**Background**

Universities, clubs and small firms that build outdoor robots lose months on the part that merely drives. They want a ready-built, radio-controlled, four-wheel-drive enclosed robot platform for rough ground, on which they mount cameras or test equipment. We expect to sell 40 a year. A small sheet-metal and machine shop will build them to order.

**Goals**

- Carry 9.1 kg on a flat top area of at least 300 × 180 mm, which the customer drills to suit.
- Reach 10 km/h on firm, level ground.
- Turn on the spot, fully laden, on grass, gravel and tarmac.
- Climb short ramps of 10 degrees, fully laden.
- Run for one hour at 200 W from an on-board 24 V supply.
- Open for charging faults, fuses and wiring without tools.
- Let any wheel be taken off in the field with one hand tool.
- Stop by itself when the radio signal is lost.

**Constraints**

- At most 700 mm long, 620 mm wide and 300 mm high when closed, to pass doors and fit a car boot.
- At least 80 mm of clearance under the body.
- At most 25 kg without payload, so that one adult can lift it.
- Use in dust, wet grass and light rain. It need not wade.
- Assume bumps that triple the standing wheel load.
- Selling price below 3,000 dollars, ready to run. At 40 a year there is no money for moulds or casting patterns.
- One fitter assembles each robot. Shafts and drives must line up from the parts themselves, not by feel or by measuring.

**Design reasoning**

**What the ground asks of each wheel**

I budget 22.7 kg for the robot. With 9.1 kg on top that makes 31.8 kg, or 78 N a wheel on average. Turning on the spot decides the steering. Steered wheels would need four swivels and four more drives, so I fix the wheels and steer by driving the two sides at different speeds. The tyres then scrub sideways, and that is the hard load case.

A short, wide stance scrubs less. I set the wheelbase at 376 mm and the track at 474 mm. At a friction of 0.6 each tyre can push 47 N, of which the turn needs 47 × sin(atan(376/474)) = 29 N forwards. At a radius of 127 mm that is 3.7 N m a wheel. A 10 degree ramp takes 54 N, plus about 16 N of rolling drag, or 2.2 N m a wheel.

Ten km/h is 2.8 m/s. A stock 254 mm pneumatic wheel at 240 rpm gives 3.2 m/s. I choose a 24 V planetary gear motor with a 24:1 reduction. Its 0.057 N m at 5900 rpm becomes 0.057 × 24 × 0.69, or about 0.95 N m at the wheel. A 30:1 box would pull harder, but at the motor's rated load it turns at 197 rpm, or 2.6 m/s, below the target. Turns and ramps therefore run above the motor's rating, below the 6.8 N m that the driver's current limit allows for seconds.

One motor a side with chains is the obvious saving. It would have to give 2 × 3.7 = 7.4 N m in a turn, about what this motor gives when stalled, and chains want tensioning. I use four motors, one to a wheel.

**A box as wide as two motors**

The two motors of an axle lie end to end, with 9.2 mm between their solder tabs. With couplings and bearings outboard of them, the box comes to 355 mm wide. The axles stand 28 mm above its underside, which leaves 2.5 mm between a motor's sleeve and the floor, and puts the belly 99 mm above the ground. The batteries, 8.4 kg together, sit between the axles, low and in the middle.

Moulds are ruled out, and a bolted frame with panels has more pieces and more gaps for rain. I fold floor and sides from one 3 mm sheet of 5052, which bends and welds well. Two end walls and two inner plates locate on tabs and are welded in. The inner plates carry the motors and stiffen the floor. All of these are laser-cut, so 40 a year needs no press tools.

**Keeping the wheel off the gearbox**

The wheel's middle stands 54.5 mm outside the middle of the bearing at the side wall. Standing load gives 78 × 54.5 = 4.3 N m there. For strength I take a higher friction than for the drive: a sideways scrub of 0.7 × 78 = 54.6 N at the tyre's radius adds 6.9 N m. If the gearbox shaft were the second support, then even at its mounting face, 63.7 mm inboard, it would take 11.2 / 0.0637 = 176 N. Such a gearbox allows about 80 N.

So each axle gets two bearings of its own, 32.4 mm apart. The inboard 6802 carries 11.2 / 0.0324 = 346 N and the outer 6903 carries 424 N. With the standing load tripled and the same 54.6 N of scrub they see about 610 and 840 N, against static ratings of 1260 and 2550 N. The 6903 is held both ways and takes the thrust. The 6802 floats in its housing.

Motor and axle can't be perfectly in line, and a rigid sleeve would force them. I put an Oldham coupling between them: a C45 hub on the motor shaft, a phosphor-bronze disc, and a tenon milled on the axle's own end. That saves a second hub and its length. A 2.5 mm ring on the motor shaft sets the hub's place, and with it the disc's end play of 0.4 mm at each face, which the fitter would otherwise have to set by hand. The axle's tenon is the tighter contact. With pressure rising along it from radius 3.7 to 7.0 mm over a height of 3.2 mm, 6.8 N m gives 78 MPa at the tips. That holds with the disc centred in its end play; pushed against the hub, it has 2.8 mm of height left and 89 MPa. I allow 80 on bronze, so it can pass its limit for those seconds. Tenon and slots must become 0.8 mm deeper, and the disc longer to match, which gives 89 × 2.8 / 3.6 = 69 MPa; the wear is to be tested.

The axle is C45, turned. Its 13 mm neck begins 37 mm from the wheel's middle. Over a bump in a turn it sees 234 × 0.037 + 6.9 = 15.6 N m, or 72 MPa. The highest stress is in the 7.7 mm thread relief, where the wheel nut's 10 kN gives 215 MPa of tension. About half the nut's 20 N m adds 112 MPa of twist while it is tightened, together some 290 MPa, against a yield near 305 for normalised bar over 16 mm. That is 5% to spare on a guessed thread friction, so the axle must be made of quenched and tempered C45, with a yield near 430.

Welding moves plates, and the fitter may not align by feel. After welding, the side walls' 34 mm seats are bored, then the inner plates' 25 mm seats are reamed in line and faced on both sides, the motor's side at 40.7 mm from the side wall's outer face. Turned 6061 parts do the rest. A motor plate centres the motor on one side of the inner plate, and its register runs through to centre the inboard bearing's housing on the other. Four M4 × 40 screws clamp the stack. The driver reaches them through notches in the side wall, which the bearing block later covers.

The wheels are stock, with two rim halves on four bolts. Using those bolts as the field joint would let the rim open under pressure. I bolt a 6061 flange into the rim for good, key it to the axle and hold it with one M10 nut.

**The lid**

Tool-free access means a hinge at the front and two draw latches at the rear. A folding friction stay stops the lid at 105 degrees. The lid is 2 mm 5052. Its flat top rests on the side walls, and the slopes let the end walls stay at 105 and 107 mm. The two creases stiffen the flat across its width. Screw-on panels would be cheaper but fail the brief.

**Power and wiring**

Four motors at 2.1 A and 24 V take 202 W. Two 12 V, 14 Ah lead-acid batteries hold 336 Wh. At that rate I count on about two thirds, 224 Wh, or 1.1 hours. A pair of 12 Ah in the same case would be 1 kg lighter, but its 192 Wh would fall just short. Lithium would be lighter, but the mass limit doesn't demand it and the price does not favour it.

The price also decides on one two-channel driver, with the two motors of a side sharing a channel. A laden turn takes about 7.0 A a motor, 14 A a channel, and the driver holds 12 A for good. A 30 A fuse, which is not drawn, and a 50 A main switch protect and cut the supply. Most of the long leads run in clips along the floor and inner plates, and none crosses a moving joint. A thermostat on each motor sits in the receiver's 5 V lead, so a hot motor stops all four wheels on the level; on a slope they creep.

**Assembly and service**

Weld, machine the seats, and set the rivet nuts. Fit hinge and latches, then motors and housings, then electrics, batteries, leads and lid. Each axle goes in from outside as a unit with both bearings. The coupling's hub is by then tight on the motor shaft, pushed against its ring on the bench; a hole in the motor plate lets a key reach its set screws later, from above. The wheel goes on last.

**Check against the brief**

- Payload and bumps: bearings and axles carry 9.1 kg, also with the standing load tripled, with the margins above. The inner plate, which the inboard bearing then bends with 610 × 0.012 = 7 N m, is to be tested. The lid's sag under it is to be tested. The flat is about 355 × 208 mm, against 300 × 180: met. The middle 300 mm is free to drill, as the stay's lug and screw keep 152 mm from the middle; the holes need sealing.
- Speed: 3.2 m/s by ratio, against 2.8, and the drag of 16 × 0.127 / 4 = 0.5 N m a wheel is under the motor's rating: met on firm, level ground.
- Turning and ramps: 3.7 and 2.2 N m, or 3.7 × 0.9 / 0.6 = 5.6 N m for a turn on tarmac that grips with 0.9, are within the 6.8 N m peak, above the 0.95 N m rating. How long the motors, gears and driver bear it is to be tested, above all on grippy tarmac.
- One hour at 200 W: not shown. 24 × 14 × 2/3 = 224 Wh would do, but the two thirds is my guess, and 60% gives 202 Wh, with nothing to spare. The battery maker's one-hour rating must settle it before release, or a larger pair must go in. Beside the motors' 202 W, 224 Wh leaves 22 Wh to keep the brakes named below released for the hour, still to be tested. 24 V: met.
- Tool-free opening: met with the deck empty. With 9.1 kg on it the friction stay won't hold the lid on its way up, so it must be held by hand, and the stay's stop is to be tested under that load. A lockable gas spring, which moves only while its release is held, must join the stay, with that release outside the box, or it would lock the shut lid; its force is to be worked out. Wheel removal: met, with one 16 mm socket wrench, since the nut lies inside the rim, which a flat spanner would foul; the tyre must be held against the nut's 20 N m, or about 160 N at the tread.
- Stop on lost signal: on the level, receiver and driver both provide it; to be tested on blocks. Missed on a slope, where the driver's braking lets the robot creep until it has the brakes named below.
- Size: 630 × 560 × 272 mm, against 700 × 620 × 300, met. Clearance: 99 mm, against 80, met. Mass: 22.7 kg, against 25, met.
- Rain and dust: to be tested. The lid laps the front wall by 15 mm, but only by 4 mm at the rear wall's latch notches. Four floor drains help; the box is not watertight.
- Alignment from the parts: met across the shafts by the registers. Along them the ring on the motor shaft sets the coupling's end play, with the inner plates faced 40.7 mm from the side walls' outer faces. The 0.3 mm cut there takes up the 0.2 mm that the tabs' play lets a plate stand off; whether it also makes up for bending and welding is to be checked, and until then I don't count this half as met.
- Price: not costed, so a selling price below 3,000 dollars isn't shown. Parts, shop hours and the devices named below must be priced before release. Laser-cut sheet, stock wheels, lead-acid batteries and the shared driver serve it.

One weak spot stays open: there is no suspension, so a wheel can lift on uneven ground. Buyers must be asked whether that will do; if not, one axle must be made to rock. Three others must go.

There is no holding brake: switched off on a slope, the robot rolls. Spring-applied brakes must hold the motors whenever power is off, the signal is lost or an overload has cut the drive; with 9.2 mm between the motors, they may widen the box, for which the brief leaves 620 − 560 = 60 mm. There is no emergency stop button, and the main switch sits between the tyres, so a moving robot is stopped from the transmitter. A latching stop button at the rear must cut the drives' supply, which also sets the brakes. The thermostats feel the motor's can, not its winding, and won't catch a sudden stall. A current sensor on each motor must cut the drive before a stalled winding burns; its limit and delay are to be tested.

**Before this robot rolls among people**

Brakes, stop button, current sensors and gas spring hold up its release, and the model that follows has none of these four yet. It also lacks the deeper tenon and slots and doesn't call for the tempered axle steel; both must be in before release, and the battery's one-hour rating and the price must be known. Whether the cut on the inner plates is deep enough must be known before the first sale. Together the four, and any larger batteries, may add 25 − 22.7 = 2.3 kg. That much would raise the wheel loads above by 2.3 / 31.8 = 7%, so the sums for turn, ramp, bearings and axle must be done again with the new mass.

design.py (build123d, millimetres) builds the pieces and their assembly, and ends with product, the parts list, where each made piece names the folder of its shop programs. Its other words: bodies: what moves as one, the first standing still; joins: how the copies of a body hold; joints: a tree, each at 0 in the pose drawn; after: joints that move first; holds_by: the pair that keeps a setting, or hand, or load; stops: copies that meet at the end of a range; loops: pins that close a linkage; rolls: how it runs on the floor; cables: drawn only; order: each copy with the way it comes from, and how far; show: about six seconds of the product at work; slack: loose by nature, but captive; along: threaded on before the wire is fixed; bends: pressed aside as the other moves; carries: the load of its use; yearly: how many are made in a year; spec: the ratings, loads, sizes and flows of such a product; aside: pushed off its place meanwhile; drives: what moves each axis; tools: tool points with their payload. Part 1 of 3:

FILE: design.py
"""Four-wheel-drive skid-steer platform with a welded aluminium box. x runs across, the front is -y."""
from functools import cache
from math import acos, atan, atan2, cos, degrees, radians, sin, sqrt, tan

from build123d import *


# Wheels
WHEEL_R = 127
TYRE_W = 85
WHEELBASE = 376
TRACK = 474
CROWN_R = 46
TREAD_ROWS = 36
TREAD_STEP = 11  # from one column of crosses to the next
TREAD_DEPTH = 2.5
FLASH = 0.3  # the mould's seam round the crown
VENT_PIP, VENT_PIP_R = 1.8, 76  # left on the sidewalls by the mould's vents
BEAD_R = 50.8  # bead seat of a 2.10-4 rim
RIM_HALF = 26.5
RIM_R = 61
RIM_T = 1.5
WHEEL_PCD = 70
WHEEL_HOLE = 9
RIM_BORE = 40  # the rim's centre hole as sold

# Tub; heights named _H count from its underside
CLEARANCE = 99
PLATE = 3
TUB_W = 355
TUB_L = 450  # centred on the wheels, the rear end
TUB_BEND = 4
TOP_H = 173
AXLE_H = WHEEL_R - CLEARANCE
FLOOR_Z = CLEARANCE + PLATE
SIDE_X = TUB_W / 2
END_Y = TUB_L / 2
FLOOR_TABS = [(-147, 42), (0, 52), (147, 42)]  # middle, width
SIDE_TAB = 16
INNER_TAB = 16  # at both ends, so that one inner plate serves either side
TAB_PLAY = 0.4
FRONT_WALL_H = 105
REAR_WALL_H = 107
INNER_X = 138
INNER_H, INNER_CORNER = 67, 25  # its top corners are cut off, so that its welds end well under the latches' nuts
SPOT_FACE_D, SPOT_FACE = 42.5, 0.3  # under each motor plate and inboard housing, cut after welding and square to the seats
VENT_D, VENT_AT = 4, (-167, 46)  # in the rear wall
DRAIN_D, DRAINS = 6, [(0, -210), (0, 210), (-157, 0), (157, 0)]  # in each bay of the floor
SEAT_CHAMFER = 0.4
WALL_CHAMFER, ROOT_R = 0.5, 0.4  # turned shoulders have this radius, and the side wall's chamfer clears the bearing block's
STITCH_L, STITCH_XS = 52, (-150, 0, 150)
CORNER_WELD_L, CORNER_WELD_H = 78, 48
PUDDLE_D, PUDDLE_H, PUDDLE_PITCH = 11, 1.2, 9
REAR_PLUG_L = 34

# Lid; its heights count from the flat top
SHEET = 2
SHEET_BEND = 2
RISE = 64
SKIRT = 19
SIDE_SKIRT = 20
FRONT_CREASE, REAR_CREASE = -60, 150
HINGE_GAP = 4.5  # the folded hinge lies between wall and skirt
REAR_GAP = 2  # the rear slope ends as high as the front one
SIDE_GAP = 2
SLOPE_GAP = 2  # the lid rests on its flat top only, even with its creases half a degree off
SEAM = 0.5  # half the gap of a welded mitre
CORNER_GAP = 0.3  # each skirt stops so far short of the other's inner face: a root of 0.4 for the outside corner weld
CORNER_R = SHEET + CORNER_GAP  # as dressed
LID_X = SIDE_X + SIDE_GAP + SHEET
LID_FRONT = -END_Y - HINGE_GAP - SHEET
LID_REAR = END_Y + REAR_GAP + SHEET
FRONT_SLOPE = atan(RISE / (FRONT_CREASE - LID_FRONT))
REAR_SLOPE = atan(RISE / (LID_REAR - REAR_CREASE))
SKIRT_H = TOP_H - RISE - SKIRT

# Piano hinge, its pin level with the skirt's edge
HINGE_L = 325
KNUCKLES = 13  # every screw stands over a knuckle of its own leaf, so each clinch nut has 5 or more to any edge
HINGE_PIN = 2.5
LEAF_T, LEAF_W = 1, 13
HINGE_AT = (0, -END_Y - HINGE_GAP / 2, CLEARANCE + SKIRT_H)
LID_SCREWS, LID_SCREW_UP = (-150, 0, 150), 5.5
WALL_SCREWS, WALL_SCREW_UP = (-125, -25, 25, 125), 8
HINGE_SET = 1  # up and down in the wall's slots, until the lid lies flat

# Folding stay beside the side wall at -x; the friction of its knee holds the lid from 30 degrees up
LID_OPEN = 105
STAY_L, STAY_W, STAY_T = 122.5, 16, 2  # each arm, from pivot to pivot
STAY_Y, STAY_H = -140, 110
STAY_FOOT, STAY_PIN, STAY_PLAY, STAY_WASHER = 6, 8, 0.2, 1
STAY_LUG, LUG_TAIL, LUG_Y, LUG_DROP = (26, 20), 54, -45, 12
STAY_X = STAY_FOOT + STAY_PLAY + PLATE - SIDE_X  # the lower arm's outer face
LUG_X = STAY_X + 2 * STAY_T + STAY_WASHER + STAY_PLAY + STAY_FOOT

# Draw latches on the rear wall; points are (out from the wall, up from the lever's pin)
LATCH_X, LATCH_H = 145, 73
LEVER_PIN = (8, 0)
BAIL_PIN = (6.5, -14.5)
BAIL_BAR = (6.1, 14)
BAIL_WIRE, BAIL_DRAW = 2, 0.45
LATCH_SET = 1.5  # up and down in the base's slots, until the bail draws so far
LATCH_SCREWS = (-8, -17)
KEEPER_SCREWS, KEEPER_UP = (-7.5, 7.5), 25.5  # at full lift the bail stays under the screws' heads
KEEPER_NOTCH = (26, 13)  # room in the rear wall for the keeper's nuts

# Drive: 42 mm planetary gear motor, 25 mm pilot, four M4 on a circle of 35
GEARBOX_D, GEARBOX_L = 42, 39.2
CAN_D, CAN_L = 42.4, 66
PILOT_D, PILOT_L = 25, 2
MOTOR_PCD = 35
SHAFT_D, SHAFT_L, FLAT_L, FLAT_DEPTH = 8, 22, 12, 1
MOTOR_TAB = (11, 5)  # from the axis, behind the can
SLEEVE_D = 45
PROTECTOR_D, PROTECTOR_H, PROTECTOR_AT = 16, 12, -GEARBOX_L - 20  # a disc thermostat, clipped on top of the motor's sleeve
PROTECTOR_TAB = (15, 10)  # how far its solder tabs reach, and their height
CAN_END = -GEARBOX_L - CAN_L
TIE_AT = CAN_END + 6  # a tie holds the motor's socket

# The axle runs in two bearings: the one at the side wall takes the thrust, and the inboard one floats in a housing on the inner plate.
# An Oldham coupling drives it, so that the wheel's loads stay off the gearbox's shaft
MOTOR_PLATE_D, MOTOR_PLATE_L, MOTOR_PLATE_BORE, PILOT_SEAT_L = GEARBOX_D, 18, 20, 3
MOTOR_X = INNER_X - PLATE / 2 + SPOT_FACE - MOTOR_PLATE_L
REGISTER_L, REGISTER_PLAY = 2.8, 0.03  # motor plate and bearing block stand in seats that are cut in line after welding
MOTOR_REGISTER_L = 5.5  # the motor plate's runs on through the inner plate, and centres the inboard housing
HOUSING_L, HOUSING_SEAT_L = 15, 4
HOUSING_X = INNER_X + PLATE / 2 - SPOT_FACE
COUPLING_D, COUPLING_HUB_L = 18, 12
HUB_SPACER = (8.2, 13, 2.5)  # from the shoulder of the motor's shaft to the hub; it sets the disc's end play
COUPLING_X = MOTOR_X + PILOT_L + 1 + HUB_SPACER[2]
TENON_W, TENON_H, TENON_PLAY = 5, 4, 0.05  # on hub and axle; they slide in the disc's slots, in molybdenum disulphide grease
DISC_L, DISC_BORE, DISC_PLAY = 10, 9, 0.4  # the bore clears the motor's shaft; end play at each face
DISC_X = COUPLING_X + COUPLING_HUB_L + DISC_PLAY
WALL_SEAT, SCREW_WAY = 34, 8  # in the side wall, with four notches that the motor's screws pass
BEARING_ID, BEARING_OD, BEARING_W = 17, 30, 7  # bearing 6903-2RS
BEARING_LANDS = (21, 26.4)  # of its inner and outer ring
INBOARD_ID, INBOARD_OD, INBOARD_W = 15, 24, 5  # bearing 6802-2RS
INBOARD_LANDS, INBOARD_CORNER = (17.9, 21.4), 0.3
BEARING_OUT = 1.5  # from the side wall
BEARING_X = SIDE_X + BEARING_OUT
BLOCK_D, BLOCK_T, BOSS_D, LIP_D, LIP_T = 56, 3, 36, 27, 1.5
BLOCK_PCD = 48
BLOCK_HOLES = [(-BLOCK_PCD / 2, 0), (0, BLOCK_PCD / 2), (BLOCK_PCD / 2, 0)]
BORE_GROOVE, BORE_CLIP_T = (31.4, 1.3), 1.2  # diameter and width to DIN 472
AXLE_GROOVE, AXLE_CLIP_T = (16.2, 1.1), 1  # to DIN 471
SPACER = (17.2, 21, 2)  # keeps the lock collar off the block
COLLAR_BORE, COLLAR_D, COLLAR_W = 17.05, 28, 10
LOCK_COLLAR_X = BEARING_X + BEARING_W + SPACER[2] + COLLAR_W / 2
AXLE_X = DISC_X + DISC_L + DISC_PLAY - TENON_H  # its inner end
AXLE_D, SHANK_D, JOURNAL_D = 13, 16.8, 17.01  # the bearing slips over the shank and is pressed onto the journal
NOSE_D, INBOARD_JOURNAL_D = 14.8, 15.01  # the inboard bearing slips over the nose and is pressed up to the shank
INBOARD_AT, INBOARD_ROOT_R, SHANK_CHAMFER = TENON_H + 0.5, 0.2, 0.2
SHANK_AT = INBOARD_AT + INBOARD_W
GROOVE_AT = BEARING_X - AXLE_GROOVE[1] - AXLE_X
SHANK_END = GROOVE_AT - 3
JOURNAL_L = LOCK_COLLAR_X + COLLAR_W / 2 - AXLE_X
NECK = JOURNAL_L + (JOURNAL_D - AXLE_D) / 2
SET_SCREW_D, SET_SCREW_PITCH, SET_SCREW_AT = 5, 0.8, 8
SET_SCREW_WAYS = [(0, 1), (1, 0)]  # two in the coupling's hub, on the shaft's flat and square to it
KEY_WAY = 6  # through the motor plate, for the set screws' key
LEAD_IN = 0.5

# The flange is bolted into the rim for good. It is keyed to the axle's spigot, and one nut draws it against the shoulder,
# so the wheel comes off whole and inflated, and the rim's four bolts stay tight
FLANGE_D, FLANGE_T, FLANGE_L = 88, 6, 16
RIM_PLAY = 2 * ROOT_R  # the rim's centre clears the radius at the foot of the boss
FLANGE_X = TRACK / 2 - RIM_T - FLANGE_T
SHOULDER = FLANGE_X - AXLE_X
SHOULDER_D, SHOULDER_L, SHOULDER_RAMP = 17, 2, 4
SPIGOT_D, SPIGOT_L, SPIGOT_PLAY = 12, FLANGE_L - 0.5, 0.04
KEY, KEY_AT = (4, 4, 12), SHOULDER + 7.5  # width, height and length to DIN 6885 A
KEY_SUNK, KEY_ROOM = 2.5, 1.8  # depths of the keyways in spigot and flange
STUB_D, STUB_PITCH, STUB_L, STUB_CHAMFER, STUB_RELIEF = 10, 1.5, 16, 1.2, (7.7, 3)
CENTRE_HOLE, NOSE_CENTRE_HOLE = 4, 2.5
AXLE_L = SHOULDER + SPIGOT_L + STUB_L

# Batteries, 12 V 14 Ah, and their straps
BATTERY = (98, 151, 95)
BATTERY_X = 58
BLADE = (29, 64, 3.5)  # across, along, above the case
PAD = (30, 70, 6)
PAD_SQUEEZED = 4
FLOOR_PAD_Y, STRAP_PAD_Y = 50, 38
STRAP_W, STRAP_PLAY, STRAP_FOOT = 30, 0.5, 21
STRAP_ARM = (-20, 25, 18)  # place, width, drop
STRAP_H = BATTERY[2] + 2 * PAD_SQUEEZED
STUD_Y = 90

# Electrics
STANDOFF_H = 10
PCB_T = 1.6
BAY_Y = 132
DRIVER, DRIVER_X = (75, 59), -62
DRIVER_HOLES = [(x, y) for x in (-19.05, 19.05) for y in (-25.4, 25.4)]
POLE_PITCH, POLE_UP = 7.2, 6.5
BOARD, BOARD_X, BOARD_CORNER = (80, 56), 66, 3
BOARD_HOLES = [(x, y) for x in (-35, 35) for y in (-23, 23)]
BOARD_HOLE = 3.2
XT90, XT60, XT30 = (21, 10.2, 15, 10.9, 6), (15.6, 8.2, 12, POLE_PITCH, 4.5), (10.2, 5.2, 8, 5, 2.7)  # length, width, height, pitch, hole
SOCKETS = {  # x, y and turn on the fuse board, size, and whether it is male; no plug fits another's socket
    "battery": ((0, -18, 0), XT90, True), "switch": ((8, 20, 0), XT60, False),
    "driver": ((-25, 0, 90), XT60, True), "charger": ((0, -4, 0), XT30, False)}
PLUG_GRIP = 8
RECEIVER, RECEIVER_AT = (26, 47, 15), (-121, -105)
RECEIVER_PAD = 1
SERVO_PITCH, SERVO_UP = 6, 7
SWITCH_H = 135
SWITCH_HOLE, SWITCH_DEPTH, TOGGLE_OUT, TOGGLE_THROW = 12.7, 32, 6, 24
SWITCH_POLES = 20
JACK_Y, JACK_H, JACK_HOLE = -28, 116, 8.2
ANTENNA_Y, ANTENNA_H, ANTENNA_HOLE = 30, 88, 6.5  # behind the stay's sweep
SIDE_LANE = -RECEIVER_AT[0]
FLOOR_CLIPS = [(0, -125), (0, 0), (0, 60), (-SIDE_LANE, -30), (-SIDE_LANE, 70), (SIDE_LANE, -100), (SIDE_LANE, 100)]
PLATE_CLIPS = {-1: (-65, 41), 1: (75, 56)}  # y and height on each inner plate
CLIP_BASE, CLIP_GAP = 1.5, 4.6
LANE_PITCH = 3

# Screws, washers, rivet nuts, self-clinching parts and their holes
M3_HOLE, M4_HOLE, M5_HOLE = 3.4, 4.5, 5.5
M3_CLINCH, M5_STUD = 4.2, 5
RIVET_NUT_D, RIVET_NUT_HEAD, RIVET_NUT_FOLD, RIVET_NUT_L, RIVET_NUT_THREAD = 6, 7, (8.4, 1.5), 10, 5  # M4, small countersunk head, as set
DRIVE_SCREW_L, LOCK_SCREW_L, WASHER_T, HUB_WASHER_T = 5, 6, 1.6, 2
GRIP = 0.04  # by which a plug or receptacle is tight

SIDES = (-1, 1)
CORNERS = [(-1, -1), (1, -1), (1, 1), (-1, 1)]
UP = (Align.CENTER, Align.CENTER, Align.MIN)
DOWN = (Align.CENTER, Align.CENTER, Align.MAX)
STANDING = (Align.CENTER, Align.MIN)
STUDS = [(sx * BATTERY_X, sy * STUD_Y) for sx in SIDES for sy in SIDES]
AXLES = [(sy * WHEELBASE / 2, AXLE_H) for sy in SIDES]
BLOCK_NUTS = [(y + u, h + v) for y, h in AXLES for u, v in BLOCK_HOLES]
MOTOR_HOLES = [(spot.position.X, spot.position.Y) for spot in PolarLocations(MOTOR_PCD / 2, 4, 45)]
LATCH_NUTS = [(sx * LATCH_X, LATCH_H + up) for sx in SIDES for up in LATCH_SCREWS]
KEEPER_NUTS = [(sx * LATCH_X + x, LATCH_H - TOP_H + KEEPER_UP) for sx in SIDES for x in KEEPER_SCREWS]
STANDOFFS = [(DRIVER_X + x, BAY_Y + y) for x, y in DRIVER_HOLES] + [(BOARD_X + x, BAY_Y + y) for x, y in BOARD_HOLES]


def outline(points, plane=Plane.XZ):
    """A sketch through points (u, v), or (u, v, radius) where the corner is round."""
    with BuildSketch() as sketch:
        Polygon(*[p[:2] for p in points], align=None)
        for u, v, radius in (p for p in points if len(p) == 3):
            fillet(sketch.vertices().sort_by_distance((u, v, 0))[0], radius)
    return plane * sketch.sketch


def across(x):
    """The side view's plane at x."""
    return Plane.YZ.offset(x)


def rims(builder, d):
    """The round edges of diameter d."""
    return [e for e in builder.edges().filter_by(GeomType.CIRCLE) if abs(e.radius - d / 2) < 0.005]


def crease_y(inset, z):
    """Where the two slopes, moved in by inset, reach the height z."""
    return (FRONT_CREASE + (z + inset / cos(FRONT_SLOPE)) / tan(FRONT_SLOPE),
            REAR_CREASE - (z + inset / cos(REAR_SLOPE)) / tan(REAR_SLOPE))


def roof(front, rear, inset, gap=0):
    """The four corners of the lid's top line between two ends, moved in by inset, the slopes by gap more."""
    first, second = crease_y(inset + gap, -inset)
    return [(front, -inset - (first - front) * tan(FRONT_SLOPE)), (first, -inset),
            (second, -inset), (rear, -inset - (rear - second) * tan(REAR_SLOPE))]


# ---------------------------------------------------------------- the welded tub

def folded_tub():
    """Floor and side walls, before the bearing blocks' seats are opened out."""
    inside = END_Y - PLATE
    top = [(y, TOP_H + z, TUB_BEND / 2) for y, z in roof(-inside, inside, SHEET, SLOPE_GAP)]
    outer = TUB_BEND + PLATE
    with BuildPart() as tub:
        extrude(outline([(-SIDE_X, TOP_H), (-SIDE_X, 0, outer), (SIDE_X, 0, outer), (SIDE_X, TOP_H), (SIDE_X - PLATE, TOP_H),
                         (SIDE_X - PLATE, PLATE, TUB_BEND), (PLATE - SIDE_X, PLATE, TUB_BEND), (PLATE - SIDE_X, TOP_H)]), inside, both=True)
        extrude(outline([(inside, 0), (-inside, 0), *top], Plane.YZ), TUB_W, both=True, mode=Mode.INTERSECT)
        for x, width in FLOOR_TABS:
            with Locations((x, 0, 0)):
                Box(width, TUB_L, PLATE, align=UP)
        with Locations(*[(sx * (SIDE_X - PLATE / 2), 0, AXLE_H) for sx in SIDES]):
            Box(PLATE, TUB_L, SIDE_TAB)
        with BuildSketch():
            with Locations(*STUDS):
                Circle(M5_STUD / 2)
            with Locations(*STANDOFFS):
                Circle(M3_CLINCH / 2)
            with Locations(*DRAINS):
                Circle(DRAIN_D / 2)
        extrude(amount=PLATE, mode=Mode.SUBTRACT)
        with BuildSketch(Plane.YZ), Locations(*AXLES):
            Circle(PILOT_D / 2)
        extrude(amount=SIDE_X, both=True, mode=Mode.SUBTRACT)
        with BuildSketch(Plane.YZ):  # switch and charging socket
            with Locations((0, SWITCH_H)):
                Circle(SWITCH_HOLE / 2)
            with Locations((JACK_Y, JACK_H)):
                Circle(JACK_HOLE / 2)
        extrude(amount=SIDE_X, mode=Mode.SUBTRACT)
        with BuildSketch(Plane.YZ):  # antenna and stay
            with Locations((ANTENNA_Y, ANTENNA_H)):
                Circle(ANTENNA_HOLE / 2)
            with Locations((STAY_Y, STAY_H)):
                Circle(M4_HOLE / 2)
        extrude(amount=-SIDE_X, mode=Mode.SUBTRACT)
    return tub.part


def make_tub():
    with BuildPart() as tub:
        add(folded_tub())
        with BuildSketch(Plane.YZ):  # seats and nuts of the bearing blocks
            with Locations(*AXLES):
                Circle(WALL_SEAT / 2)
                with Locations(*MOTOR_HOLES):
                    Circle(SCREW_WAY / 2)
            with Locations(*BLOCK_NUTS):
                Circle(RIVET_NUT_D / 2)
        extrude(amount=SIDE_X, both=True, mode=Mode.SUBTRACT)
        for spots, d, mouth in ((AXLES, WALL_SEAT, WALL_SEAT + 2 * WALL_CHAMFER), (BLOCK_NUTS, RIVET_NUT_D, RIVET_NUT_HEAD)):
            with Locations(*[Plane((sx * SIDE_X, y, h), z_dir=(-sx, 0, 0)) for sx in SIDES for y, h in spots]):
                Cone(mouth / 2, d / 2, (mouth - d) / 2, align=UP, mode=Mode.SUBTRACT)
    return tub.part


def end_wall(height):
    """An end wall's outline, with its notches and slots for the tabs of tub and inner plates."""
    with BuildSketch() as wall:
        RectangleRounded(TUB_W, height, PLATE, align=STANDING)
        for x, width in FLOOR_TABS:
            with Locations((x, 0)):
                Rectangle(width + TAB_PLAY, 2 * PLATE, mode=Mode.SUBTRACT)
        with Locations(*[(sx * SIDE_X, AXLE_H) for sx in SIDES]):
            Rectangle(2 * PLATE, SIDE_TAB + TAB_PLAY, mode=Mode.SUBTRACT)
        with Locations(*[(sx * INNER_X, AXLE_H) for sx in SIDES]):
            Rectangle(PLATE + TAB_PLAY, INNER_TAB + TAB_PLAY, mode=Mode.SUBTRACT)
    return wall.sketch


def make_front_wall():
    with BuildPart() as wall:
        extrude(end_wall(FRONT_WALL_H), PLATE)
        with BuildSketch(), Locations(*[(x, SKIRT_H + WALL_SCREW_UP) for x in WALL_SCREWS]):
            SlotCenterToCenter(2 * HINGE_SET, M3_HOLE, rotation=90)
        extrude(amount=PLATE, mode=Mode.SUBTRACT)
    return wall.part


def make_rear_wall():
    with BuildPart() as wall:
        extrude(end_wall(REAR_WALL_H), PLATE)
        with BuildSketch():
            with Locations(*[(sx * LATCH_X, REAR_WALL_H) for sx in SIDES]):
                RectangleRounded(KEEPER_NOTCH[0], 2 * KEEPER_NOTCH[1], PLATE)
            with Locations(*LATCH_NUTS):
                Circle(M3_CLINCH / 2)
            with Locations(VENT_AT):
                Circle(VENT_D / 2)
        extrude(amount=PLATE, mode=Mode.SUBTRACT)
    return wall.part


def flat_inner_plate():
    """The inner plate, before it is faced."""
    inside = END_Y - PLATE
    end = [(inside, PLATE), (inside, INNER_H - INNER_CORNER), (inside - INNER_CORNER, INNER_H, PLATE)]
    with BuildPart() as plate:
        with BuildSketch():
            add(outline(end + [(-p[0], *p[1:]) for p in reversed(end)], Plane.XY))
            with Locations(*[(sy * inside, AXLE_H) for sy in SIDES]):
                Rectangle(2 * PLATE, INNER_TAB)
            with Locations(*AXLES):  # the motor plates' seats, and the motors' screws
                Circle(PILOT_D / 2, mode=Mode.SUBTRACT)
                with Locations(*MOTOR_HOLES):
                    Circle(M4_HOLE / 2, mode=Mode.SUBTRACT)
        extrude(amount=PLATE / 2, both=True)
    return plate.part


def make_inner_plate():
    """Carries two motors on its +z face, which looks to the middle of the tub, and the inboard housings on the other."""
    with BuildPart() as plate:
        add(flat_inner_plate())
        with Locations(*[(y, h, z) for y, h in AXLES for z in (PLATE / 2 - SPOT_FACE, -PLATE / 2)]):
            Cylinder(SPOT_FACE_D / 2, SPOT_FACE, align=UP, mode=Mode.SUBTRACT)
        chamfer([e for e in rims(plate, PILOT_D) if e.arc_center.Z > 0], SEAT_CHAMFER)
    return plate.part


def make_bead(length, width=6, height=1, ripple=3):
    """A rippled TIG bead that lies along x on z = 0."""
    crest = (width * width / 4 + height * height) / (2 * height)
    sunk, count = crest - height, round(length / ripple)
    dips = [(length * (k / count - 0.5), sunk - 0.2 if k in (0, count) else crest - 0.35) for k in range(count + 1)]
    with BuildPart() as bead:
        with BuildSketch(Plane.XY.offset(-sunk)):
            with BuildLine():
                for a, b in zip(dips, dips[1:]):
                    SagittaArc(a, b, 0.35)
                Polyline(dips[-1], (length / 2, 0), (-length / 2, 0), dips[0])
            make_face()
        revolve(axis=Axis((0, 0, -sunk), (1, 0, 0)), revolution_arc=180)
        split(bisect_by=Plane.XY)
    return bead.part


def make_plug_weld():
    """Two TIG puddles that run into each other along x, each with its crater, on z = 0."""
    foot, lip, crater = (PUDDLE_D / 2, 0), (PUDDLE_D / 6, PUDDLE_H), (0, PUDDLE_H / 2)
    with BuildPart() as puddle:
        with BuildSketch(Plane.YZ):
            with BuildLine():
                Polyline(lip, crater, (0, 0), foot)
                TangentArc(lip, foot, tangent=(1, 0))
            make_face()
        revolve(axis=Axis.Z)
    with BuildPart() as weld, GridLocations(PUDDLE_PITCH, 0, 2, 1):
        add(puddle.part)
    return weld.part


# ---------------------------------------------------------------- the lid

def lid_block(inset):
    """The lid's shape, filled, inset from its outer face; its bends are round, and its upright corners sharp."""
    front, rear, low = LID_FRONT + inset, LID_REAR - inset, -RISE - 2 * SKIRT
    with BuildPart() as block:
        extrude(outline([(rear, low), (front, low), *roof(front, rear, inset)], Plane.YZ), LID_X - inset, both=True)
        fillet([e for e in block.edges() if e.bounding_box().min.Z > low + 1], SHEET_BEND + SHEET - inset)
    return block.part


@cache
def lid_shell():
    """The lid after welding and dressing."""
    edge, low = -RISE - SKIRT, -RISE - 3 * SKIRT
    front, rear = crease_y(SIDE_SKIRT, edge)
    with BuildPart() as shell:
        add(lid_block(0))
        fillet(shell.edges().filter_by(Axis.Z), CORNER_R)
        add(lid_block(SHEET), mode=Mode.SUBTRACT)
        extrude(outline([(-TUB_L, low), (-TUB_L, edge), *roof(front, rear, SIDE_SKIRT), (TUB_L, edge), (TUB_L, low)], Plane.YZ),
                TUB_W, both=True, mode=Mode.SUBTRACT)
    return shell.part


def bend_centres():
    """The axes of the lid's four cross bends, front to rear, each with the slopes of the faces before and after it."""
    inset = SHEET + SHEET_BEND
    slopes = [radians(90), FRONT_SLOPE, 0, -REAR_SLOPE, radians(-90)]
    return list(zip(roof(LID_FRONT + inset, LID_REAR - inset, inset), slopes, slopes[1:]))


def lid_seam(bend, side):
    """The room that the blank leaves open at one end of a cross bend: the relief, and below it the skirts' mitre or their corner joint."""
    centre, before, after = bend_centres()[bend]
    way = lambda slope: Vector(cos(slope), sin(slope))
    out = lambda slope: Vector(-sin(slope), cos(slope))
    reach, tangent = 1.5 * SIDE_SKIRT, LID_X - SHEET - SHEET_BEND
    a, b = Vector(centre) - way(before) * SEAM, Vector(centre) + way(after) * SEAM
    first, last = a + out(before) * reach / 2, b + out(after) * reach / 2
    if bend in (1, 2):
        down = -out((before + after) / 2) * reach
        cuts = [(tangent - SHEET / 2, [a + down, a, first, last, b, b + down])]
    else:
        end, top, far, slope = (-1, b, last, after) if bend == 0 else (1, a, first, before)
        root = top - out(slope) * SEAM  # from here the side skirt runs on past the relief, to its tip
        tip = root + way(slope) * (centre[0] + end * (SHEET_BEND - CORNER_GAP) - root.X) / cos(slope)
        down, beyond = Vector(0, -reach), Vector(end * reach / 2, 0)
        cuts = [(tangent - SEAM, [a, first, last, b]),
                (LID_X - CORNER_R, [far, root, tip, tip + down, tip + down + beyond, far + beyond])]
    with BuildPart() as seam:
        for start, corners in cuts:
            extrude(outline([(p.X, p.Y) for p in corners], across(side * start)), SKIRT, dir=(side, 0, 0))
    return seam.part


def make_lid():
    with BuildPart() as lid:
        add(lid_shell())
        add([lid_seam(bend, side) for bend in range(4) for side in SIDES], mode=Mode.SUBTRACT)
        with BuildSketch(Plane.XZ):
            with Locations(*[(x, SKIRT_H - TOP_H + LID_SCREW_UP) for x in LID_SCREWS]):
                Circle(M3_HOLE / 2)
        extrude(amount=TUB_L, mode=Mode.SUBTRACT)
        with BuildSketch(Plane.XZ):
            with Locations(*KEEPER_NUTS):
                Circle(M3_CLINCH / 2)
        extrude(amount=-TUB_L, mode=Mode.SUBTRACT)
    return lid.part


def make_lid_weld(bend, side=1):
    """Filler that closes one seam, dressed flush."""
    with BuildPart() as weld:
        add(lid_shell())
        add(lid_seam(bend, side), mode=Mode.INTERSECT)
    return weld.part


def other_end(bend):
    """Turns a crease's weld to the other side of the lid."""
    (y, z), before, after = bend_centres()[bend]
    return Pos(0, y, z) * Rot(X=degrees(before + after) / 2) * Rot(Z=180) * Rot(X=-degrees(before + after) / 2) * Pos(0, -y, -z)


def make_stay_lug():
    """Hangs from the lid's inside; y = 0 is the welded edge, whose tail spreads the stay's pull."""
    half, height = STAY_LUG[0] / 2, STAY_LUG[1]
    with BuildPart() as lug:
        extrude(outline([(half + LUG_TAIL, 0), (-half, 0), (-half, -height, 8), (half, -height, 8), (half + LUG_TAIL, -2 * PLATE, 2)], Plane.XY), PLATE)
        with Locations((0, -LUG_DROP, PLATE)):
            Hole(M4_HOLE / 2)
    return lug.part


def stay_angles(opened):
    """With the lid so far open: the lower arm's slope, and the turn from it to the upper arm."""
    pin = Vector(HINGE_AT[1], SKIRT_H)
    span = pin + (Vector(LUG_Y, TOP_H - SHEET - LUG_DROP) - pin).rotate(Axis.Z, opened) - Vector(STAY_Y, STAY_H)
    half = degrees(acos(span.length / (2 * STAY_L)))
    return degrees(atan2(span.Y, span.X)) - half, 2 * half


def make_stay_arm(lower):
    """From its foot along x to the knee. The lower one has the knee's rivet and washer, and the tab that stops the upper one when the lid is open."""
    top, tail = 2 * STAY_T + STAY_WASHER, 1.5 * STAY_W
    with BuildPart() as arm:
        with BuildSketch():
            with Locations((STAY_L / 2, 0)):
                SlotCenterToCenter(STAY_L, STAY_W)
            with Locations((0, 0), (STAY_L, 0)):
                Circle(STAY_PIN / 2, mode=Mode.SUBTRACT)
        extrude(amount=STAY_T)
        if lower:
            with Locations(Pos(STAY_L, 0) * Rot(Z=stay_angles(LID_OPEN)[1])):
                with Locations((tail, STAY_W / 2, 0)):
                    Box(tail, STAY_W, STAY_T, align=(Align.MAX, Align.MAX, Align.MIN))
                with Locations((tail, -STAY_W / 2, 0)):
                    Box(tail / 2, STAY_T, top, align=(Align.MAX, Align.MAX, Align.MIN))
                Cylinder(STAY_W / 2 - 1, STAY_T + STAY_WASHER, align=UP)
                Cylinder(STAY_PIN / 2 - 0.03, top, align=UP)
                with Locations((0, 0, -1), (0, 0, top)):
                    Cylinder(STAY_W / 2 - 2, 1, align=UP)
    return arm.part


def make_stay_foot():
    """The tapped swivel that is riveted into an arm's eye; z = 0 is the face that it is screwed to."""
    neck = STAY_FOOT + STAY_T + 2 * STAY_PLAY
    with BuildPart() as foot:
        extrude(hexagon(13), STAY_FOOT)
        Cylinder(STAY_PIN / 2 - 0.03, neck, align=UP)
        with Locations((0, 0, neck)):
            Cylinder(STAY_W / 2 - 2, 1, align=UP)
        Hole(2)
    return foot.part


def make_hinge_leaf(side):
    """The wall's leaf with the pin (side 1) or the lid's (-1)."""
    knuckle, radius, face = HINGE_L / KNUCKLES, HINGE_PIN / 2 + LEAF_T - 0.05, side * (HINGE_GAP - LEAF_T) / 2
    screws, up = (WALL_SCREWS, WALL_SCREW_UP) if side > 0 else (LID_SCREWS, LID_SCREW_UP)
    with BuildPart() as leaf:
        with Locations((0, face, HINGE_PIN)):
            Box(HINGE_L, LEAF_T, LEAF_W - HINGE_PIN, align=UP)
        with Locations(*[((k - KNUCKLES // 2) * knuckle, 0, 0) for k in range(1 if side > 0 else 0, KNUCKLES, 2)]):
            Cylinder(radius, knuckle - 0.3, rotation=(0, 90, 0))
            with Locations((0, face, 0)):
                Box(knuckle - 0.3, LEAF_T, LEAF_W, align=UP)
        if side > 0:
            Cylinder(HINGE_PIN / 2 - 0.05, HINGE_L, rotation=(0, 90, 0))
        else:
            Cylinder(HINGE_PIN / 2, HINGE_L, rotation=(0, 90, 0), mode=Mode.SUBTRACT)
        with Locations(*[(x, face, up) for x in screws]):
            Cylinder(M3_CLINCH / 2, LEAF_T, rotation=(90, 0, 0), mode=Mode.SUBTRACT)
    return leaf.part


def make_latch_base():
    with BuildPart() as base:
        extrude(outline([(0, -25), (1, -25), (1, -1), (0, -1)], Plane.YZ), 5.5, both=True)
        for x in (-5, 5):
            with BuildSketch(across(x)):
                Polygon((0, -11), (10, -1.5), (6.3, 1.8), (0, -3), align=None)
                with Locations(LEVER_PIN):
                    Circle(2.5)
            extrude(amount=0.5, both=True)
        with Locations((0, *LEVER_PIN)):
            Cylinder(1.2, 14.4, rotation=(0, 90, 0))
        with BuildSketch(Plane.XZ), Locations(*[(0, up) for up in LATCH_SCREWS]):  # under the lever
            SlotCenterToCenter(2 * LATCH_SET, M3_HOLE, rotation=90)
        extrude(amount=-1, mode=Mode.SUBTRACT)
    return base.part


def make_latch_lever():
    with BuildPart() as lever:
        extrude(outline([(5, 3.5, 1), (12.5, 3.5, 2.5), (12.5, -18), (9, -24), (0, -24), (0, -19), (4, -9)], Plane.YZ), 6.8, both=True)
        extrude(outline([(-1, 5), (10, 5), (10, 2.5), (11.5, 1.5), (11.5, -17.8), (7.3, -25), (-1, -25)], Plane.YZ), 5.8, both=True, mode=Mode.SUBTRACT)
        with BuildSketch(Plane((0, 8.6, -23.5), x_dir=(1, 0, 0), z_dir=(0, 2, 1))):  # thumb tab
            Rectangle(13.6, 2, align=STANDING)
            with Locations((0, 2)):
                Ellipse(6.8, 5)
            split(bisect_by=Plane.XZ, keep=Keep.BOTTOM)
        extrude(amount=0.5, both=True)
        with BuildSketch(Plane.YZ):
            with Locations(LEVER_PIN):
                Circle(1.25)
            with Locations(BAIL_PIN):
                Circle(BAIL_WIRE / 2 + 0.05)
        extrude(amount=7, both=True, mode=Mode.SUBTRACT)
    return lever.part


def make_latch_bail():
    """Spring wire; it stands short, so that it draws the lid's overhanging end down."""
    half, bar = 9.3, (BAIL_BAR[0], BAIL_BAR[1] - BAIL_DRAW)
    with BuildPart() as bail:
        with BuildLine() as wire:
            FilletPolyline((-5.9, *BAIL_PIN), (-half, *BAIL_PIN), (-half, *bar), (half, *bar), (half, *BAIL_PIN), (5.9, *BAIL_PIN), radius=1.8)
        with BuildSketch(across(-5.9)), Locations(BAIL_PIN):
            Circle(BAIL_WIRE / 2)
        sweep(path=wire.line)
    return bail.part


def make_keeper():
    skirt, (y, z) = REAR_GAP + SHEET, BAIL_BAR
    with BuildPart() as keeper:
        with BuildSketch(Plane.XZ.offset(-skirt)):
            with Locations((0, KEEPER_UP)):
                SlotOverall(22, 7)
            with Locations(*[(x, KEEPER_UP) for x in KEEPER_SCREWS]):
                Circle(M3_HOLE / 2, mode=Mode.SUBTRACT)
        extrude(amount=-1)
        extrude(outline([(skirt, KEEPER_UP - 3), (skirt, z - 2, 2), (y + 2.1, z - 2, 2), (y + 2.1, z + 0.5), (y + 1.1, z + 0.5),
                         (y + 1.1, z - 1, 1), (skirt + 1, z - 1, 1), (skirt + 1, KEEPER_UP - 3)], Plane.YZ), 5.5, both=True)
    return keeper.part


# ---------------------------------------------------------------- the wheel drives

def make_motor_plate():
    """Clamped between gear motor and inner plate; z = 0 takes the motor's 25 mm pilot and its four M4."""
    outer, seat, bore, register = MOTOR_PLATE_D / 2, PILOT_D / 2, MOTOR_PLATE_BORE / 2, (PILOT_D - REGISTER_PLAY) / 2
    end, c = MOTOR_PLATE_L + MOTOR_REGISTER_L, SEAT_CHAMFER
    with BuildPart() as plate:
        revolve(outline([(seat + c, 0), (outer - c, 0), (outer, c), (outer, MOTOR_PLATE_L), (register, MOTOR_PLATE_L), (register, end - c),
                         (register - c, end), (bore, end), (bore, PILOT_SEAT_L), (seat, PILOT_SEAT_L), (seat, c)]), Axis.Z)
        with Locations(*MOTOR_HOLES):
            Cylinder(M4_HOLE / 2, MOTOR_PLATE_L, align=UP, mode=Mode.SUBTRACT)
        with BuildSketch(Plane.XZ), Locations((0, COUPLING_X + SET_SCREW_AT - MOTOR_X)):
            Circle(KEY_WAY / 2)
        extrude(amount=-outer, mode=Mode.SUBTRACT)
    return plate.part


def make_inboard_housing():
    """The 6802 bearing's outer ring floats in its bore; z = 0 bears on the inner plate and takes the motor plate's register."""
    outer, seat, bore, c = MOTOR_PLATE_D / 2, PILOT_D / 2, INBOARD_OD / 2, SEAT_CHAMFER
    with BuildPart() as housing:
        revolve(outline([(seat + c, 0), (outer - c, 0), (outer, c), (outer, HOUSING_L - c), (outer - c, HOUSING_L), (bore + c, HOUSING_L),
                         (bore, HOUSING_L - c), (bore, HOUSING_SEAT_L), (seat, HOUSING_SEAT_L), (seat, c)]), Axis.Z)
        with Locations(*MOTOR_HOLES):
            Cylinder(M4_HOLE / 2, HOUSING_L, align=UP, mode=Mode.SUBTRACT)
    return housing.part


def beside_tenon(plane):
    """What is milled away from a round end to leave a tenon; the plane's origin is the middle of the tip, and its y points to the root."""
    half, c = (TENON_W - TENON_PLAY) / 2, SEAT_CHAMFER
    return [outline([(s * (half - c), 0), (s * COUPLING_D, 0), (s * COUPLING_D, TENON_H), (s * half, TENON_H), (s * half, c)][::s], plane) for s in SIDES]


def make_coupling_hub():
    """Bored for the 8 mm motor shaft; z = 0 looks to the motor, and the tenon runs along y."""
    outer, bore, end, c = COUPLING_D / 2, SHAFT_D / 2, COUPLING_HUB_L + TENON_H, SEAT_CHAMFER
    with BuildPart() as hub:
        revolve(outline([(bore + LEAD_IN, 0), (outer - c, 0), (outer, c), (outer, end - c), (outer - c, end), (bore, end), (bore, LEAD_IN)]), Axis.Z)
        for side in beside_tenon(Plane((0, 0, end), x_dir=(1, 0, 0), z_dir=(0, 1, 0))):
            extrude(side, outer, both=True, mode=Mode.SUBTRACT)
        for x, y in SET_SCREW_WAYS:  # tapped
            with BuildSketch(Plane((0, 0, SET_SCREW_AT), z_dir=(x, y, 0))):
                Circle(SET_SCREW_D / 2)
            extrude(amount=outer, mode=Mode.SUBTRACT)
    return hub.part


def make_coupling_disc():
    """Floats between hub and axle on two slots that stand square to each other; it goes in either way round."""
    with BuildPart() as disc:
        Cylinder(COUPLING_D / 2, DISC_L, align=UP)
        chamfer(rims(disc, COUPLING_D), SEAT_CHAMFER)
        Hole(DISC_BORE / 2)
        Box(TENON_W, 2 * COUPLING_D, TENON_H, align=UP, mode=Mode.SUBTRACT)
        with Locations((0, 0, DISC_L)):
            Box(2 * COUPLING_D, TENON_W, TENON_H, align=DOWN, mode=Mode.SUBTRACT)
    return disc.part


def make_bearing_block():
    """Holds the 6903 bearing between a lip and a retaining ring; z = 0 is the side wall's outer face."""
    seat, register, groove, c = BEARING_OD / 2, (WALL_SEAT - REGISTER_PLAY) / 2, BEARING_OUT - BORE_GROOVE[1], SEAT_CHAMFER
    lip = BEARING_OUT + BEARING_W
    with BuildPart() as block:
        revolve(outline([(seat + c, -REGISTER_L), (register - c, -REGISTER_L), (register, c - REGISTER_L), (register, 0, ROOT_R), (BLOCK_D / 2, 0),
                         (BLOCK_D / 2, BLOCK_T - c), (BLOCK_D / 2 - c, BLOCK_T), (BOSS_D / 2, BLOCK_T), (BOSS_D / 2, lip + LIP_T - c),
                         (BOSS_D / 2 - c, lip + LIP_T), (LIP_D / 2, lip + LIP_T), (LIP_D / 2, lip), (seat, lip), (seat, BEARING_OUT),
                         (BORE_GROOVE[0] / 2, BEARING_OUT), (BORE_GROOVE[0] / 2, groove), (seat, groove), (seat, c - REGISTER_L)]), Axis.Z)
        with Locations(*BLOCK_HOLES):
            Cylinder(M4_HOLE / 2, BLOCK_T, align=UP, mode=Mode.SUBTRACT)
    return block.part


def make_gear_motor():
    gearbox, can, sleeve, back = GEARBOX_D / 2, CAN_D / 2, SLEEVE_D / 2, CAN_END
    with BuildPart() as motor:
        revolve(outline([(SHAFT_D / 2 + 0.03, -8), (SHAFT_D / 2 + 0.03, PILOT_L), (PILOT_D / 2 - 0.45, PILOT_L), (PILOT_D / 2 - 0.03, PILOT_L - 0.4),
                         (PILOT_D / 2 - 0.03, 0), (gearbox - 0.8, 0), (gearbox, -0.8), (gearbox, -GEARBOX_L), (16, -GEARBOX_L), (16, -GEARBOX_L - 0.3),
                         (can, -GEARBOX_L - 0.3, 3), (can, -GEARBOX_L - 6), (sleeve, -GEARBOX_L - 6), (sleeve, -GEARBOX_L - 40), (can, -GEARBOX_L - 40),
                         (can, back), (8.5, back), (8.5, back - 4.5), (2.5, back - 4.5), (2.5, back - 8), (0, back - 8), (0, -8)]), Axis.Z)
        with Locations(*[(sx * 13.5, 0, 0) for sx in SIDES]):  # the pilot's flats
            Box(4, PILOT_D, PILOT_L, align=UP, mode=Mode.SUBTRACT)
        with Locations(*MOTOR_HOLES):
            Cylinder(2, 6, align=DOWN, mode=Mode.SUBTRACT)
        for turn in range(0, 360, 90):  # vents
            with BuildSketch(Plane.XZ.rotated((0, 0, turn)).offset(can - 3)), Locations((0, back + 18)):
                SlotOverall(14, 6)
            extrude(amount=4, mode=Mode.SUBTRACT)
        with Locations(*[(sx * MOTOR_TAB[0], 0, back) for sx in SIDES]):  # solder tabs
            Box(4, 0.6, 9, align=DOWN)
    return motor.part


def make_motor_protector():
    """A bimetal thermostat on a spring clip, round the motor's axis. Once open it stays open until its button is pressed; it carries no motor current."""
    sleeve, (reach, height) = SLEEVE_D / 2, PROTECTOR_TAB
    with BuildPart() as protector:
        with BuildSketch():
            Circle(sleeve + 0.5)
            Circle(sleeve - GRIP / 2, mode=Mode.SUBTRACT)
            split(bisect_by=Plane.XZ.offset(sleeve / 2), keep=Keep.BOTTOM)
        extrude(amount=PROTECTOR_D / 2 + 1, both=True)
        with Locations(Plane.ZX.offset(sleeve)):
            Cylinder(PROTECTOR_D / 2, PROTECTOR_H, align=UP)
            Cylinder(1.5, PROTECTOR_H + 4, align=UP)
            with Locations((0, 0, height)):
                Box(2 * reach, 4.8, 0.5)
    return protector.part


def make_cable_tie():
    """Round the motor's can and its socket, so that no pull reaches the solder tabs."""
    with BuildPart() as tie:
        with Locations((-CAN_D / 2 - 2, 0, 0)):
            Box(4, 5, 5)
        for band, mode in ((1, Mode.ADD), (0, Mode.SUBTRACT)):
            with BuildSketch():
                Circle(CAN_D / 2 + band)
                with Locations((0, (CAN_D + XT30[1]) / 2)):
                    RectangleRounded(XT30[0] + 2 * band, XT30[1] + 2 * band, 0.05 + band)
                make_hull()
            extrude(amount=1.8, both=True, mode=mode)
    return tie.part


def make_motor_shaft():
    with BuildPart() as shaft:
        revolve(outline([(0, -7.9), (SHAFT_D / 2 - 0.01, -7.9), (SHAFT_D / 2 - 0.01, PILOT_L + 0.1), (6.5, PILOT_L + 0.1), (6.5, PILOT_L + 1),
                         (SHAFT_D / 2 - 0.01, PILOT_L + 1), (SHAFT_D / 2 - 0.01, SHAFT_L - LEAD_IN), (SHAFT_D / 2 - LEAD_IN, SHAFT_L), (0, SHAFT_L)]), Axis.Z)
        with Locations((0, SHAFT_D / 2, SHAFT_L)):
            Box(SHAFT_D, 2 * FLAT_DEPTH, FLAT_L, align=DOWN, mode=Mode.SUBTRACT)
    return shaft.part


def make_axle():
    """z = 0 is the inner end, whose tenon runs along x in the coupling's disc; the outer end has the wheel's spigot and an M10 stub."""
    nose, inboard, shank, journal, neck = NOSE_D / 2, INBOARD_JOURNAL_D / 2, SHANK_D / 2, JOURNAL_D / 2, AXLE_D / 2
    spigot, stub, groove, land, step = (SPIGOT_D - SPIGOT_PLAY) / 2, STUB_D / 2, AXLE_GROOVE[0] / 2, SHOULDER - SHOULDER_L, SHOULDER + SPIGOT_L
    relief, thread_start = STUB_RELIEF[0] / 2, step + STUB_RELIEF[1]
    with BuildPart() as axle:
        revolve(outline([(0, NOSE_CENTRE_HOLE / 2), (NOSE_CENTRE_HOLE / 2, 0), (nose - SEAT_CHAMFER, 0), (nose, SEAT_CHAMFER), (nose, TENON_H),
                         (inboard, INBOARD_AT), (inboard, SHANK_AT, INBOARD_ROOT_R), (shank - SHANK_CHAMFER, SHANK_AT), (shank, SHANK_AT + SHANK_CHAMFER),
                         (shank, SHANK_END), (journal, SHANK_END + LEAD_IN), (journal, GROOVE_AT),
                         (groove, GROOVE_AT), (groove, GROOVE_AT + AXLE_GROOVE[1]), (journal, GROOVE_AT + AXLE_GROOVE[1]), (journal, JOURNAL_L),
                         (neck, NECK), (neck, land - SHOULDER_RAMP), (SHOULDER_D / 2, land), (SHOULDER_D / 2, SHOULDER), (spigot, SHOULDER, ROOT_R),
                         (spigot, step - LEAD_IN), (spigot - LEAD_IN, step), (relief, step), (relief, thread_start), (stub, thread_start),
                         (stub, AXLE_L - STUB_CHAMFER), (stub - STUB_CHAMFER, AXLE_L), (CENTRE_HOLE / 2, AXLE_L), (0, AXLE_L - CENTRE_HOLE / 2)]), Axis.Z)
        for side in beside_tenon(Plane.YZ):
            extrude(side, shank, both=True, mode=Mode.SUBTRACT)
        with BuildSketch(Plane.ZX.offset(SPIGOT_D / 2 - KEY_SUNK)), Locations((KEY_AT, 0)):  # keyway
            SlotOverall(KEY[2], KEY[0])
        extrude(amount=KEY[1], mode=Mode.SUBTRACT)
    return axle.part


def make_key():
    with BuildPart() as key:
        with BuildSketch():
            SlotOverall(KEY[2], KEY[0])
        extrude(amount=KEY[1])
    return key.part

def make_wheel_flange():
    """The wheel's hub: z = 0 bears on the axle's shoulder, and the boss stands in the 40 mm centre of the rim."""
    bore, boss, outer, c = SPIGOT_D / 2, (RIM_BORE - RIM_PLAY) / 2, FLANGE_D / 2, LEAD_IN
    with BuildPart() as flange:
        revolve(outline([(bore + c, 0), (outer - c, 0), (outer, c), (outer, FLANGE_T - c), (outer - c, FLANGE_T), (boss, FLANGE_T, ROOT_R),
                         (boss, FLANGE_L - 2 * c), (boss - 2 * c, FLANGE_L), (bore + c, FLANGE_L), (bore, FLANGE_L - c), (bore, c)]), Axis.Z)
        with BuildSketch():
            with PolarLocations(WHEEL_PCD / 2, 4, 45):
                Circle(WHEEL_HOLE / 2)
            Rectangle(bore + KEY_ROOM, KEY[0] + SPIGOT_PLAY, align=(Align.MIN, Align.CENTER))
        extrude(amount=FLANGE_L, mode=Mode.SUBTRACT)
    return flange.part


def make_bearing_outer(outside=BEARING_OD, width=BEARING_W, lands=BEARING_LANDS, corner=SEAT_CHAMFER):
    """With its two seals."""
    seat, shoulder, lip, seal = outside / 2, lands[1] / 2, lands[0] / 2 + 0.03, 0.4
    with BuildPart() as ring:
        revolve(outline([(lip, seal), (shoulder, seal), (shoulder, 0), (seat, 0), (seat, width), (shoulder, width),
                         (shoulder, width - seal), (lip, width - seal)]), Axis.Z)
        chamfer(rims(ring, outside), corner)
    return ring.part


def make_bearing_inner(bore=BEARING_ID, width=BEARING_W, lands=BEARING_LANDS, corner=SEAT_CHAMFER):
    with BuildPart() as ring:
        Cylinder(lands[0] / 2, width, align=UP)
        Hole(bore / 2)
        chamfer(rims(ring, bore), corner)
    return ring.part


def make_axle_clip():
    """z = 0 bears on the bearing."""
    groove = AXLE_GROOVE[0] / 2
    with BuildPart() as clip:
        with BuildSketch():
            with Locations((0, -0.4)):
                Circle(groove + 1.9)
            with Locations((0, groove + 1.7)), GridLocations(5, 0, 2, 1):
                Circle(1.9)
                Circle(0.85, mode=Mode.SUBTRACT)
            Circle(groove, mode=Mode.SUBTRACT)
            Rectangle(1.6, 2 * groove, align=STANDING, mode=Mode.SUBTRACT)
        extrude(amount=-AXLE_CLIP_T)
    return clip.part


def make_bore_clip():
    """Without lugs, so that the axle's clip turns inside it; z = 0 bears on the bearing."""
    groove = BORE_GROOVE[0] / 2
    with BuildPart() as clip:
        with BuildSketch():
            Circle(groove)
            Circle(groove - 2.2, mode=Mode.SUBTRACT)
            Rectangle(6, groove, align=STANDING, mode=Mode.SUBTRACT)
        extrude(amount=-BORE_CLIP_T)
    return clip.part


def make_collar():
    with BuildPart() as collar:
        Cylinder(COLLAR_D / 2, COLLAR_W)
        Hole(COLLAR_BORE / 2)
        chamfer(collar.edges().filter_by(GeomType.CIRCLE), LEAD_IN)
        with BuildSketch(Plane.XZ):
            Circle(SET_SCREW_D / 2)
        extrude(amount=-COLLAR_D, mode=Mode.SUBTRACT)
    return collar.part


def air_room(wall=0):
    """The section inside the tyre, as (radius, across)."""
    with BuildSketch() as room:
        with BuildLine() as half:
            Polyline((BEAD_R + wall, 0), (BEAD_R + wall, 19 - wall), (62, 22 - wall))
            ThreePointArc((62, 22 - wall), (87, 37.5 - wall), (107 - wall / 2, 29 - wall))
            ThreePointArc((107 - wall / 2, 29 - wall), (116 - wall, 15.5), (119 - wall, 0))
            mirror(half.line, Plane.XZ)
        make_face()
    return Plane.XZ * room.sketch


def make_tyre():
    def crown(arc):
        return WHEEL_R - FLASH - CROWN_R * (1 - cos(arc / CROWN_R)), CROWN_R * sin(arc / CROWN_R)

    def on_tread(arc, row):
        """Places at arc from the tread's middle line, in the rows that reach one sector; z points out of the rubber."""
        radius, w = crown(arc)
        spot = Plane((radius, 0, w), x_dir=(0, 1, 0), z_dir=(cos(arc / CROWN_R), 0, sin(arc / CROWN_R)))
        return [Plane(Rot(Z=pitch * (k + row)) * spot.location) for k in (-1, 0, 1)]

    pitch, shoulder, wall = 360 / TREAD_ROWS, crown(36), [(105, 38), (87, TYRE_W / 2), (62, 32)]
    with BuildSketch() as cross:
        for turn in (45, -45):
            Rectangle(13.5, 2.8, rotation=turn)
    with BuildSketch() as notch:
        Rectangle(9.5, 18)
    with BuildSketch() as sipes, GridLocations(3.6, 0, 2, 1):
        Rectangle(1.2, 10)
    with BuildPart() as sector:
        with BuildSketch(Plane.XZ):
            with BuildLine():
                ThreePointArc((shoulder[0], -shoulder[1]), crown(0), shoulder)
                for s in SIDES:
                    Line((shoulder[0], s * shoulder[1]), (wall[0][0], s * wall[0][1]))
                    ThreePointArc(*[(r, s * w) for r, w in wall])
                    Polyline(*[(r, s * w) for r, w in [wall[2], (RIM_R, RIM_HALF + 4), (RIM_R, RIM_HALF), (BEAD_R + 3, RIM_HALF), (BEAD_R, RIM_HALF - 3)]])
                Line((BEAD_R, RIM_HALF - 3), (BEAD_R, 3 - RIM_HALF))
            make_face()
            with Locations(*[(r, s * w) for s in SIDES for r, w in [(101, 39.6), (98, 40.6), (95, 41.4), (92, 41.9), (68, 36.5)]]):  # sidewall ribs
                Rectangle(1.2, 1.2, rotation=45)
            with Locations(crown(0)):
                Rectangle(2 * FLASH, 2 * FLASH)
            add(Plane.XZ.to_local_coords(air_room()), mode=Mode.SUBTRACT)
        revolve(axis=Axis.Z, revolution_arc=pitch)
        with Locations(*[Rot(Z=pitch / 2) * Pos(VENT_PIP_R, 0, s * (TYRE_W / 2 - 2)) for s in SIDES]):
            Cylinder(VENT_PIP / 2, 3)
        grooves = [(cross, column * TREAD_STEP, 0.5 + column % 2 / 2, TREAD_DEPTH) for column in range(-2, 3)]
        grooves += [(notch, s * 38, 0, TREAD_DEPTH) for s in SIDES] + [(sipes, s * 41, 0.5, 1.2) for s in SIDES]
        add([extrude(spot * shape.sketch, depth, both=True, mode=Mode.PRIVATE) for shape, arc, row, depth in grooves for spot in on_tread(arc, row)],
            mode=Mode.SUBTRACT)
    ends = [Plane.XZ.rotated((0, 0, turn)) for turn in (0, pitch)]
    skin = [f for f in sector.faces() if not any(all(abs(end.to_local_coords(Vector(v)).Z) < 0.001 for v in f.vertices()) for end in ends)]
    return Solid(Shell([Rot(Z=k * pitch) * f for k in range(TREAD_ROWS) for f in skin]))


VALVE = Plane((0, -BEAD_R - 0.5, 10), z_dir=(0, 1, 1))


def make_inner_tube():
    with BuildPart() as tube:
        revolve(air_room(), Axis.Z)
        with Locations(VALVE):
            with Locations((0, 0, -3)):
                Cylinder(3.5, 17, align=UP)
            Cylinder(3, 20, align=UP)
            with Locations((0, 0, 18)):
                Cylinder(4, 8, align=UP)
        revolve(air_room(1), Axis.Z, mode=Mode.SUBTRACT)
    return tube.part


def make_rim_half(valve):
    t = RIM_T
    with BuildPart() as rim:
        revolve(outline([(RIM_BORE / 2, 0), (BEAD_R, 0, 4 + t), (BEAD_R, RIM_HALF, 3), (RIM_R, RIM_HALF, 2.5 + t), (RIM_R, RIM_HALF + 4.5),
                         (RIM_R - t, RIM_HALF + 4.5), (RIM_R - t, RIM_HALF + t, 2.5), (BEAD_R - t, RIM_HALF + t, 3 + t), (BEAD_R - t, t, 4),
                         (RIM_BORE / 2, t)]), Axis.Z)
        with PolarLocations(WHEEL_PCD / 2, 4, 45):
            Cylinder(WHEEL_HOLE / 2, t, align=UP, mode=Mode.SUBTRACT)
        if valve:
            with Locations(VALVE):
                Cylinder(4, 16, mode=Mode.SUBTRACT)
    return rim.part


# ---------------------------------------------------------------- supply and control

def make_battery():
    width, length, height = BATTERY
    with BuildPart() as battery:
        with BuildSketch():
            RectangleRounded(width - 1, length - 1, 2.5)
        extrude(amount=height - 9)
        with BuildSketch(Plane.XY.offset(height - 9)):
            RectangleRounded(width, length, 3)
        extrude(amount=9)
        with Locations(*[(sx * BLADE[0], BLADE[1], height) for sx in SIDES]):  # 6.3 mm blades
            with Locations((0, -2, 0)):
                Box(6.3, 2, BLADE[2] + 0.4, align=UP)
            with Locations((0, 3.5, BLADE[2])):
                Box(6.3, 9, 0.8)
    return battery.part


def make_blade_terminal():
    with BuildPart() as terminal:
        with BuildSketch(Plane.XZ):
            RectangleRounded(9, 4.6, 1.2)
        extrude(amount=-11)
        with BuildSketch(Plane.XZ.offset(-11)):
            Circle(2.9)
        extrude(amount=-9)
        with Locations((0, 4, 0)):
            Box(6.3, 8, 0.8 - GRIP, mode=Mode.SUBTRACT)
    return terminal.part


def make_battery_strap():
    """A hat over the battery's length, with two arms that hold it sideways; z = 0 is the floor."""
    leg, side = BATTERY[1] / 2 + STRAP_PLAY, BATTERY[0] / 2 + STRAP_PLAY
    toe, top, inner, outer = leg + SHEET + STRAP_FOOT, STRAP_H + SHEET, SHEET_BEND, SHEET_BEND + SHEET
    arm_y, arm_w, drop = STRAP_ARM
    under = [(toe, 0), (leg, 0, outer), (leg, STRAP_H, inner)]
    over = [(leg + SHEET, top, outer), (leg + SHEET, SHEET, inner), (toe, SHEET)]
    arm = [(side, STRAP_H, inner), (side, top - drop), (side + SHEET, top - drop), (side + SHEET, top, outer)]
    flip = lambda points: [(-p[0], *p[1:]) for p in reversed(points)]
    with BuildPart() as strap:
        extrude(outline(under + flip(under) + flip(over) + over, Plane.YZ), STRAP_W / 2, both=True)
        extrude(outline(arm + flip(arm), Plane.XZ.offset(-arm_y)), arm_w / 2, both=True)
        upright = strap.edges().filter_by(Axis.Z)
        fillet([e for e in upright if abs(e.length - SHEET) < 0.01], 3)
        with Locations(*[(0, sy * STUD_Y, SHEET) for sy in SIDES]):
            Hole(M5_HOLE / 2 + 0.25, SHEET)
    return strap.part


def make_battery_pad():
    with BuildPart() as pad:
        with BuildSketch():
            RectangleRounded(PAD[0], PAD[1], 3)
        extrude(amount=PAD[2])
    return pad.part


def make_fuse_board():
    with BuildPart() as board:
        with BuildSketch():
            RectangleRounded(*BOARD, BOARD_CORNER)
            with Locations(*BOARD_HOLES):
                Circle(BOARD_HOLE / 2, mode=Mode.SUBTRACT)
            for (x, y, turn), (*_, pitch, hole), _ in SOCKETS.values():
                with Locations(Pos(x, y) * Rot(Z=turn)), GridLocations(pitch, 0, 2, 1):
                    Circle(hole / 2, mode=Mode.SUBTRACT)
        extrude(amount=PCB_T)
    return board.part


def keyed(size, inset=0):
    """The outline of an XT connector, with its two cut corners."""
    x, y, cut = size[0] / 2 - inset, size[1] / 2 - inset, size[1] / 4
    return outline([(x, -y), (x, y), (cut - x, y), (-x, y - cut), (-x, cut - y), (cut - x, -y)], Plane.XY)
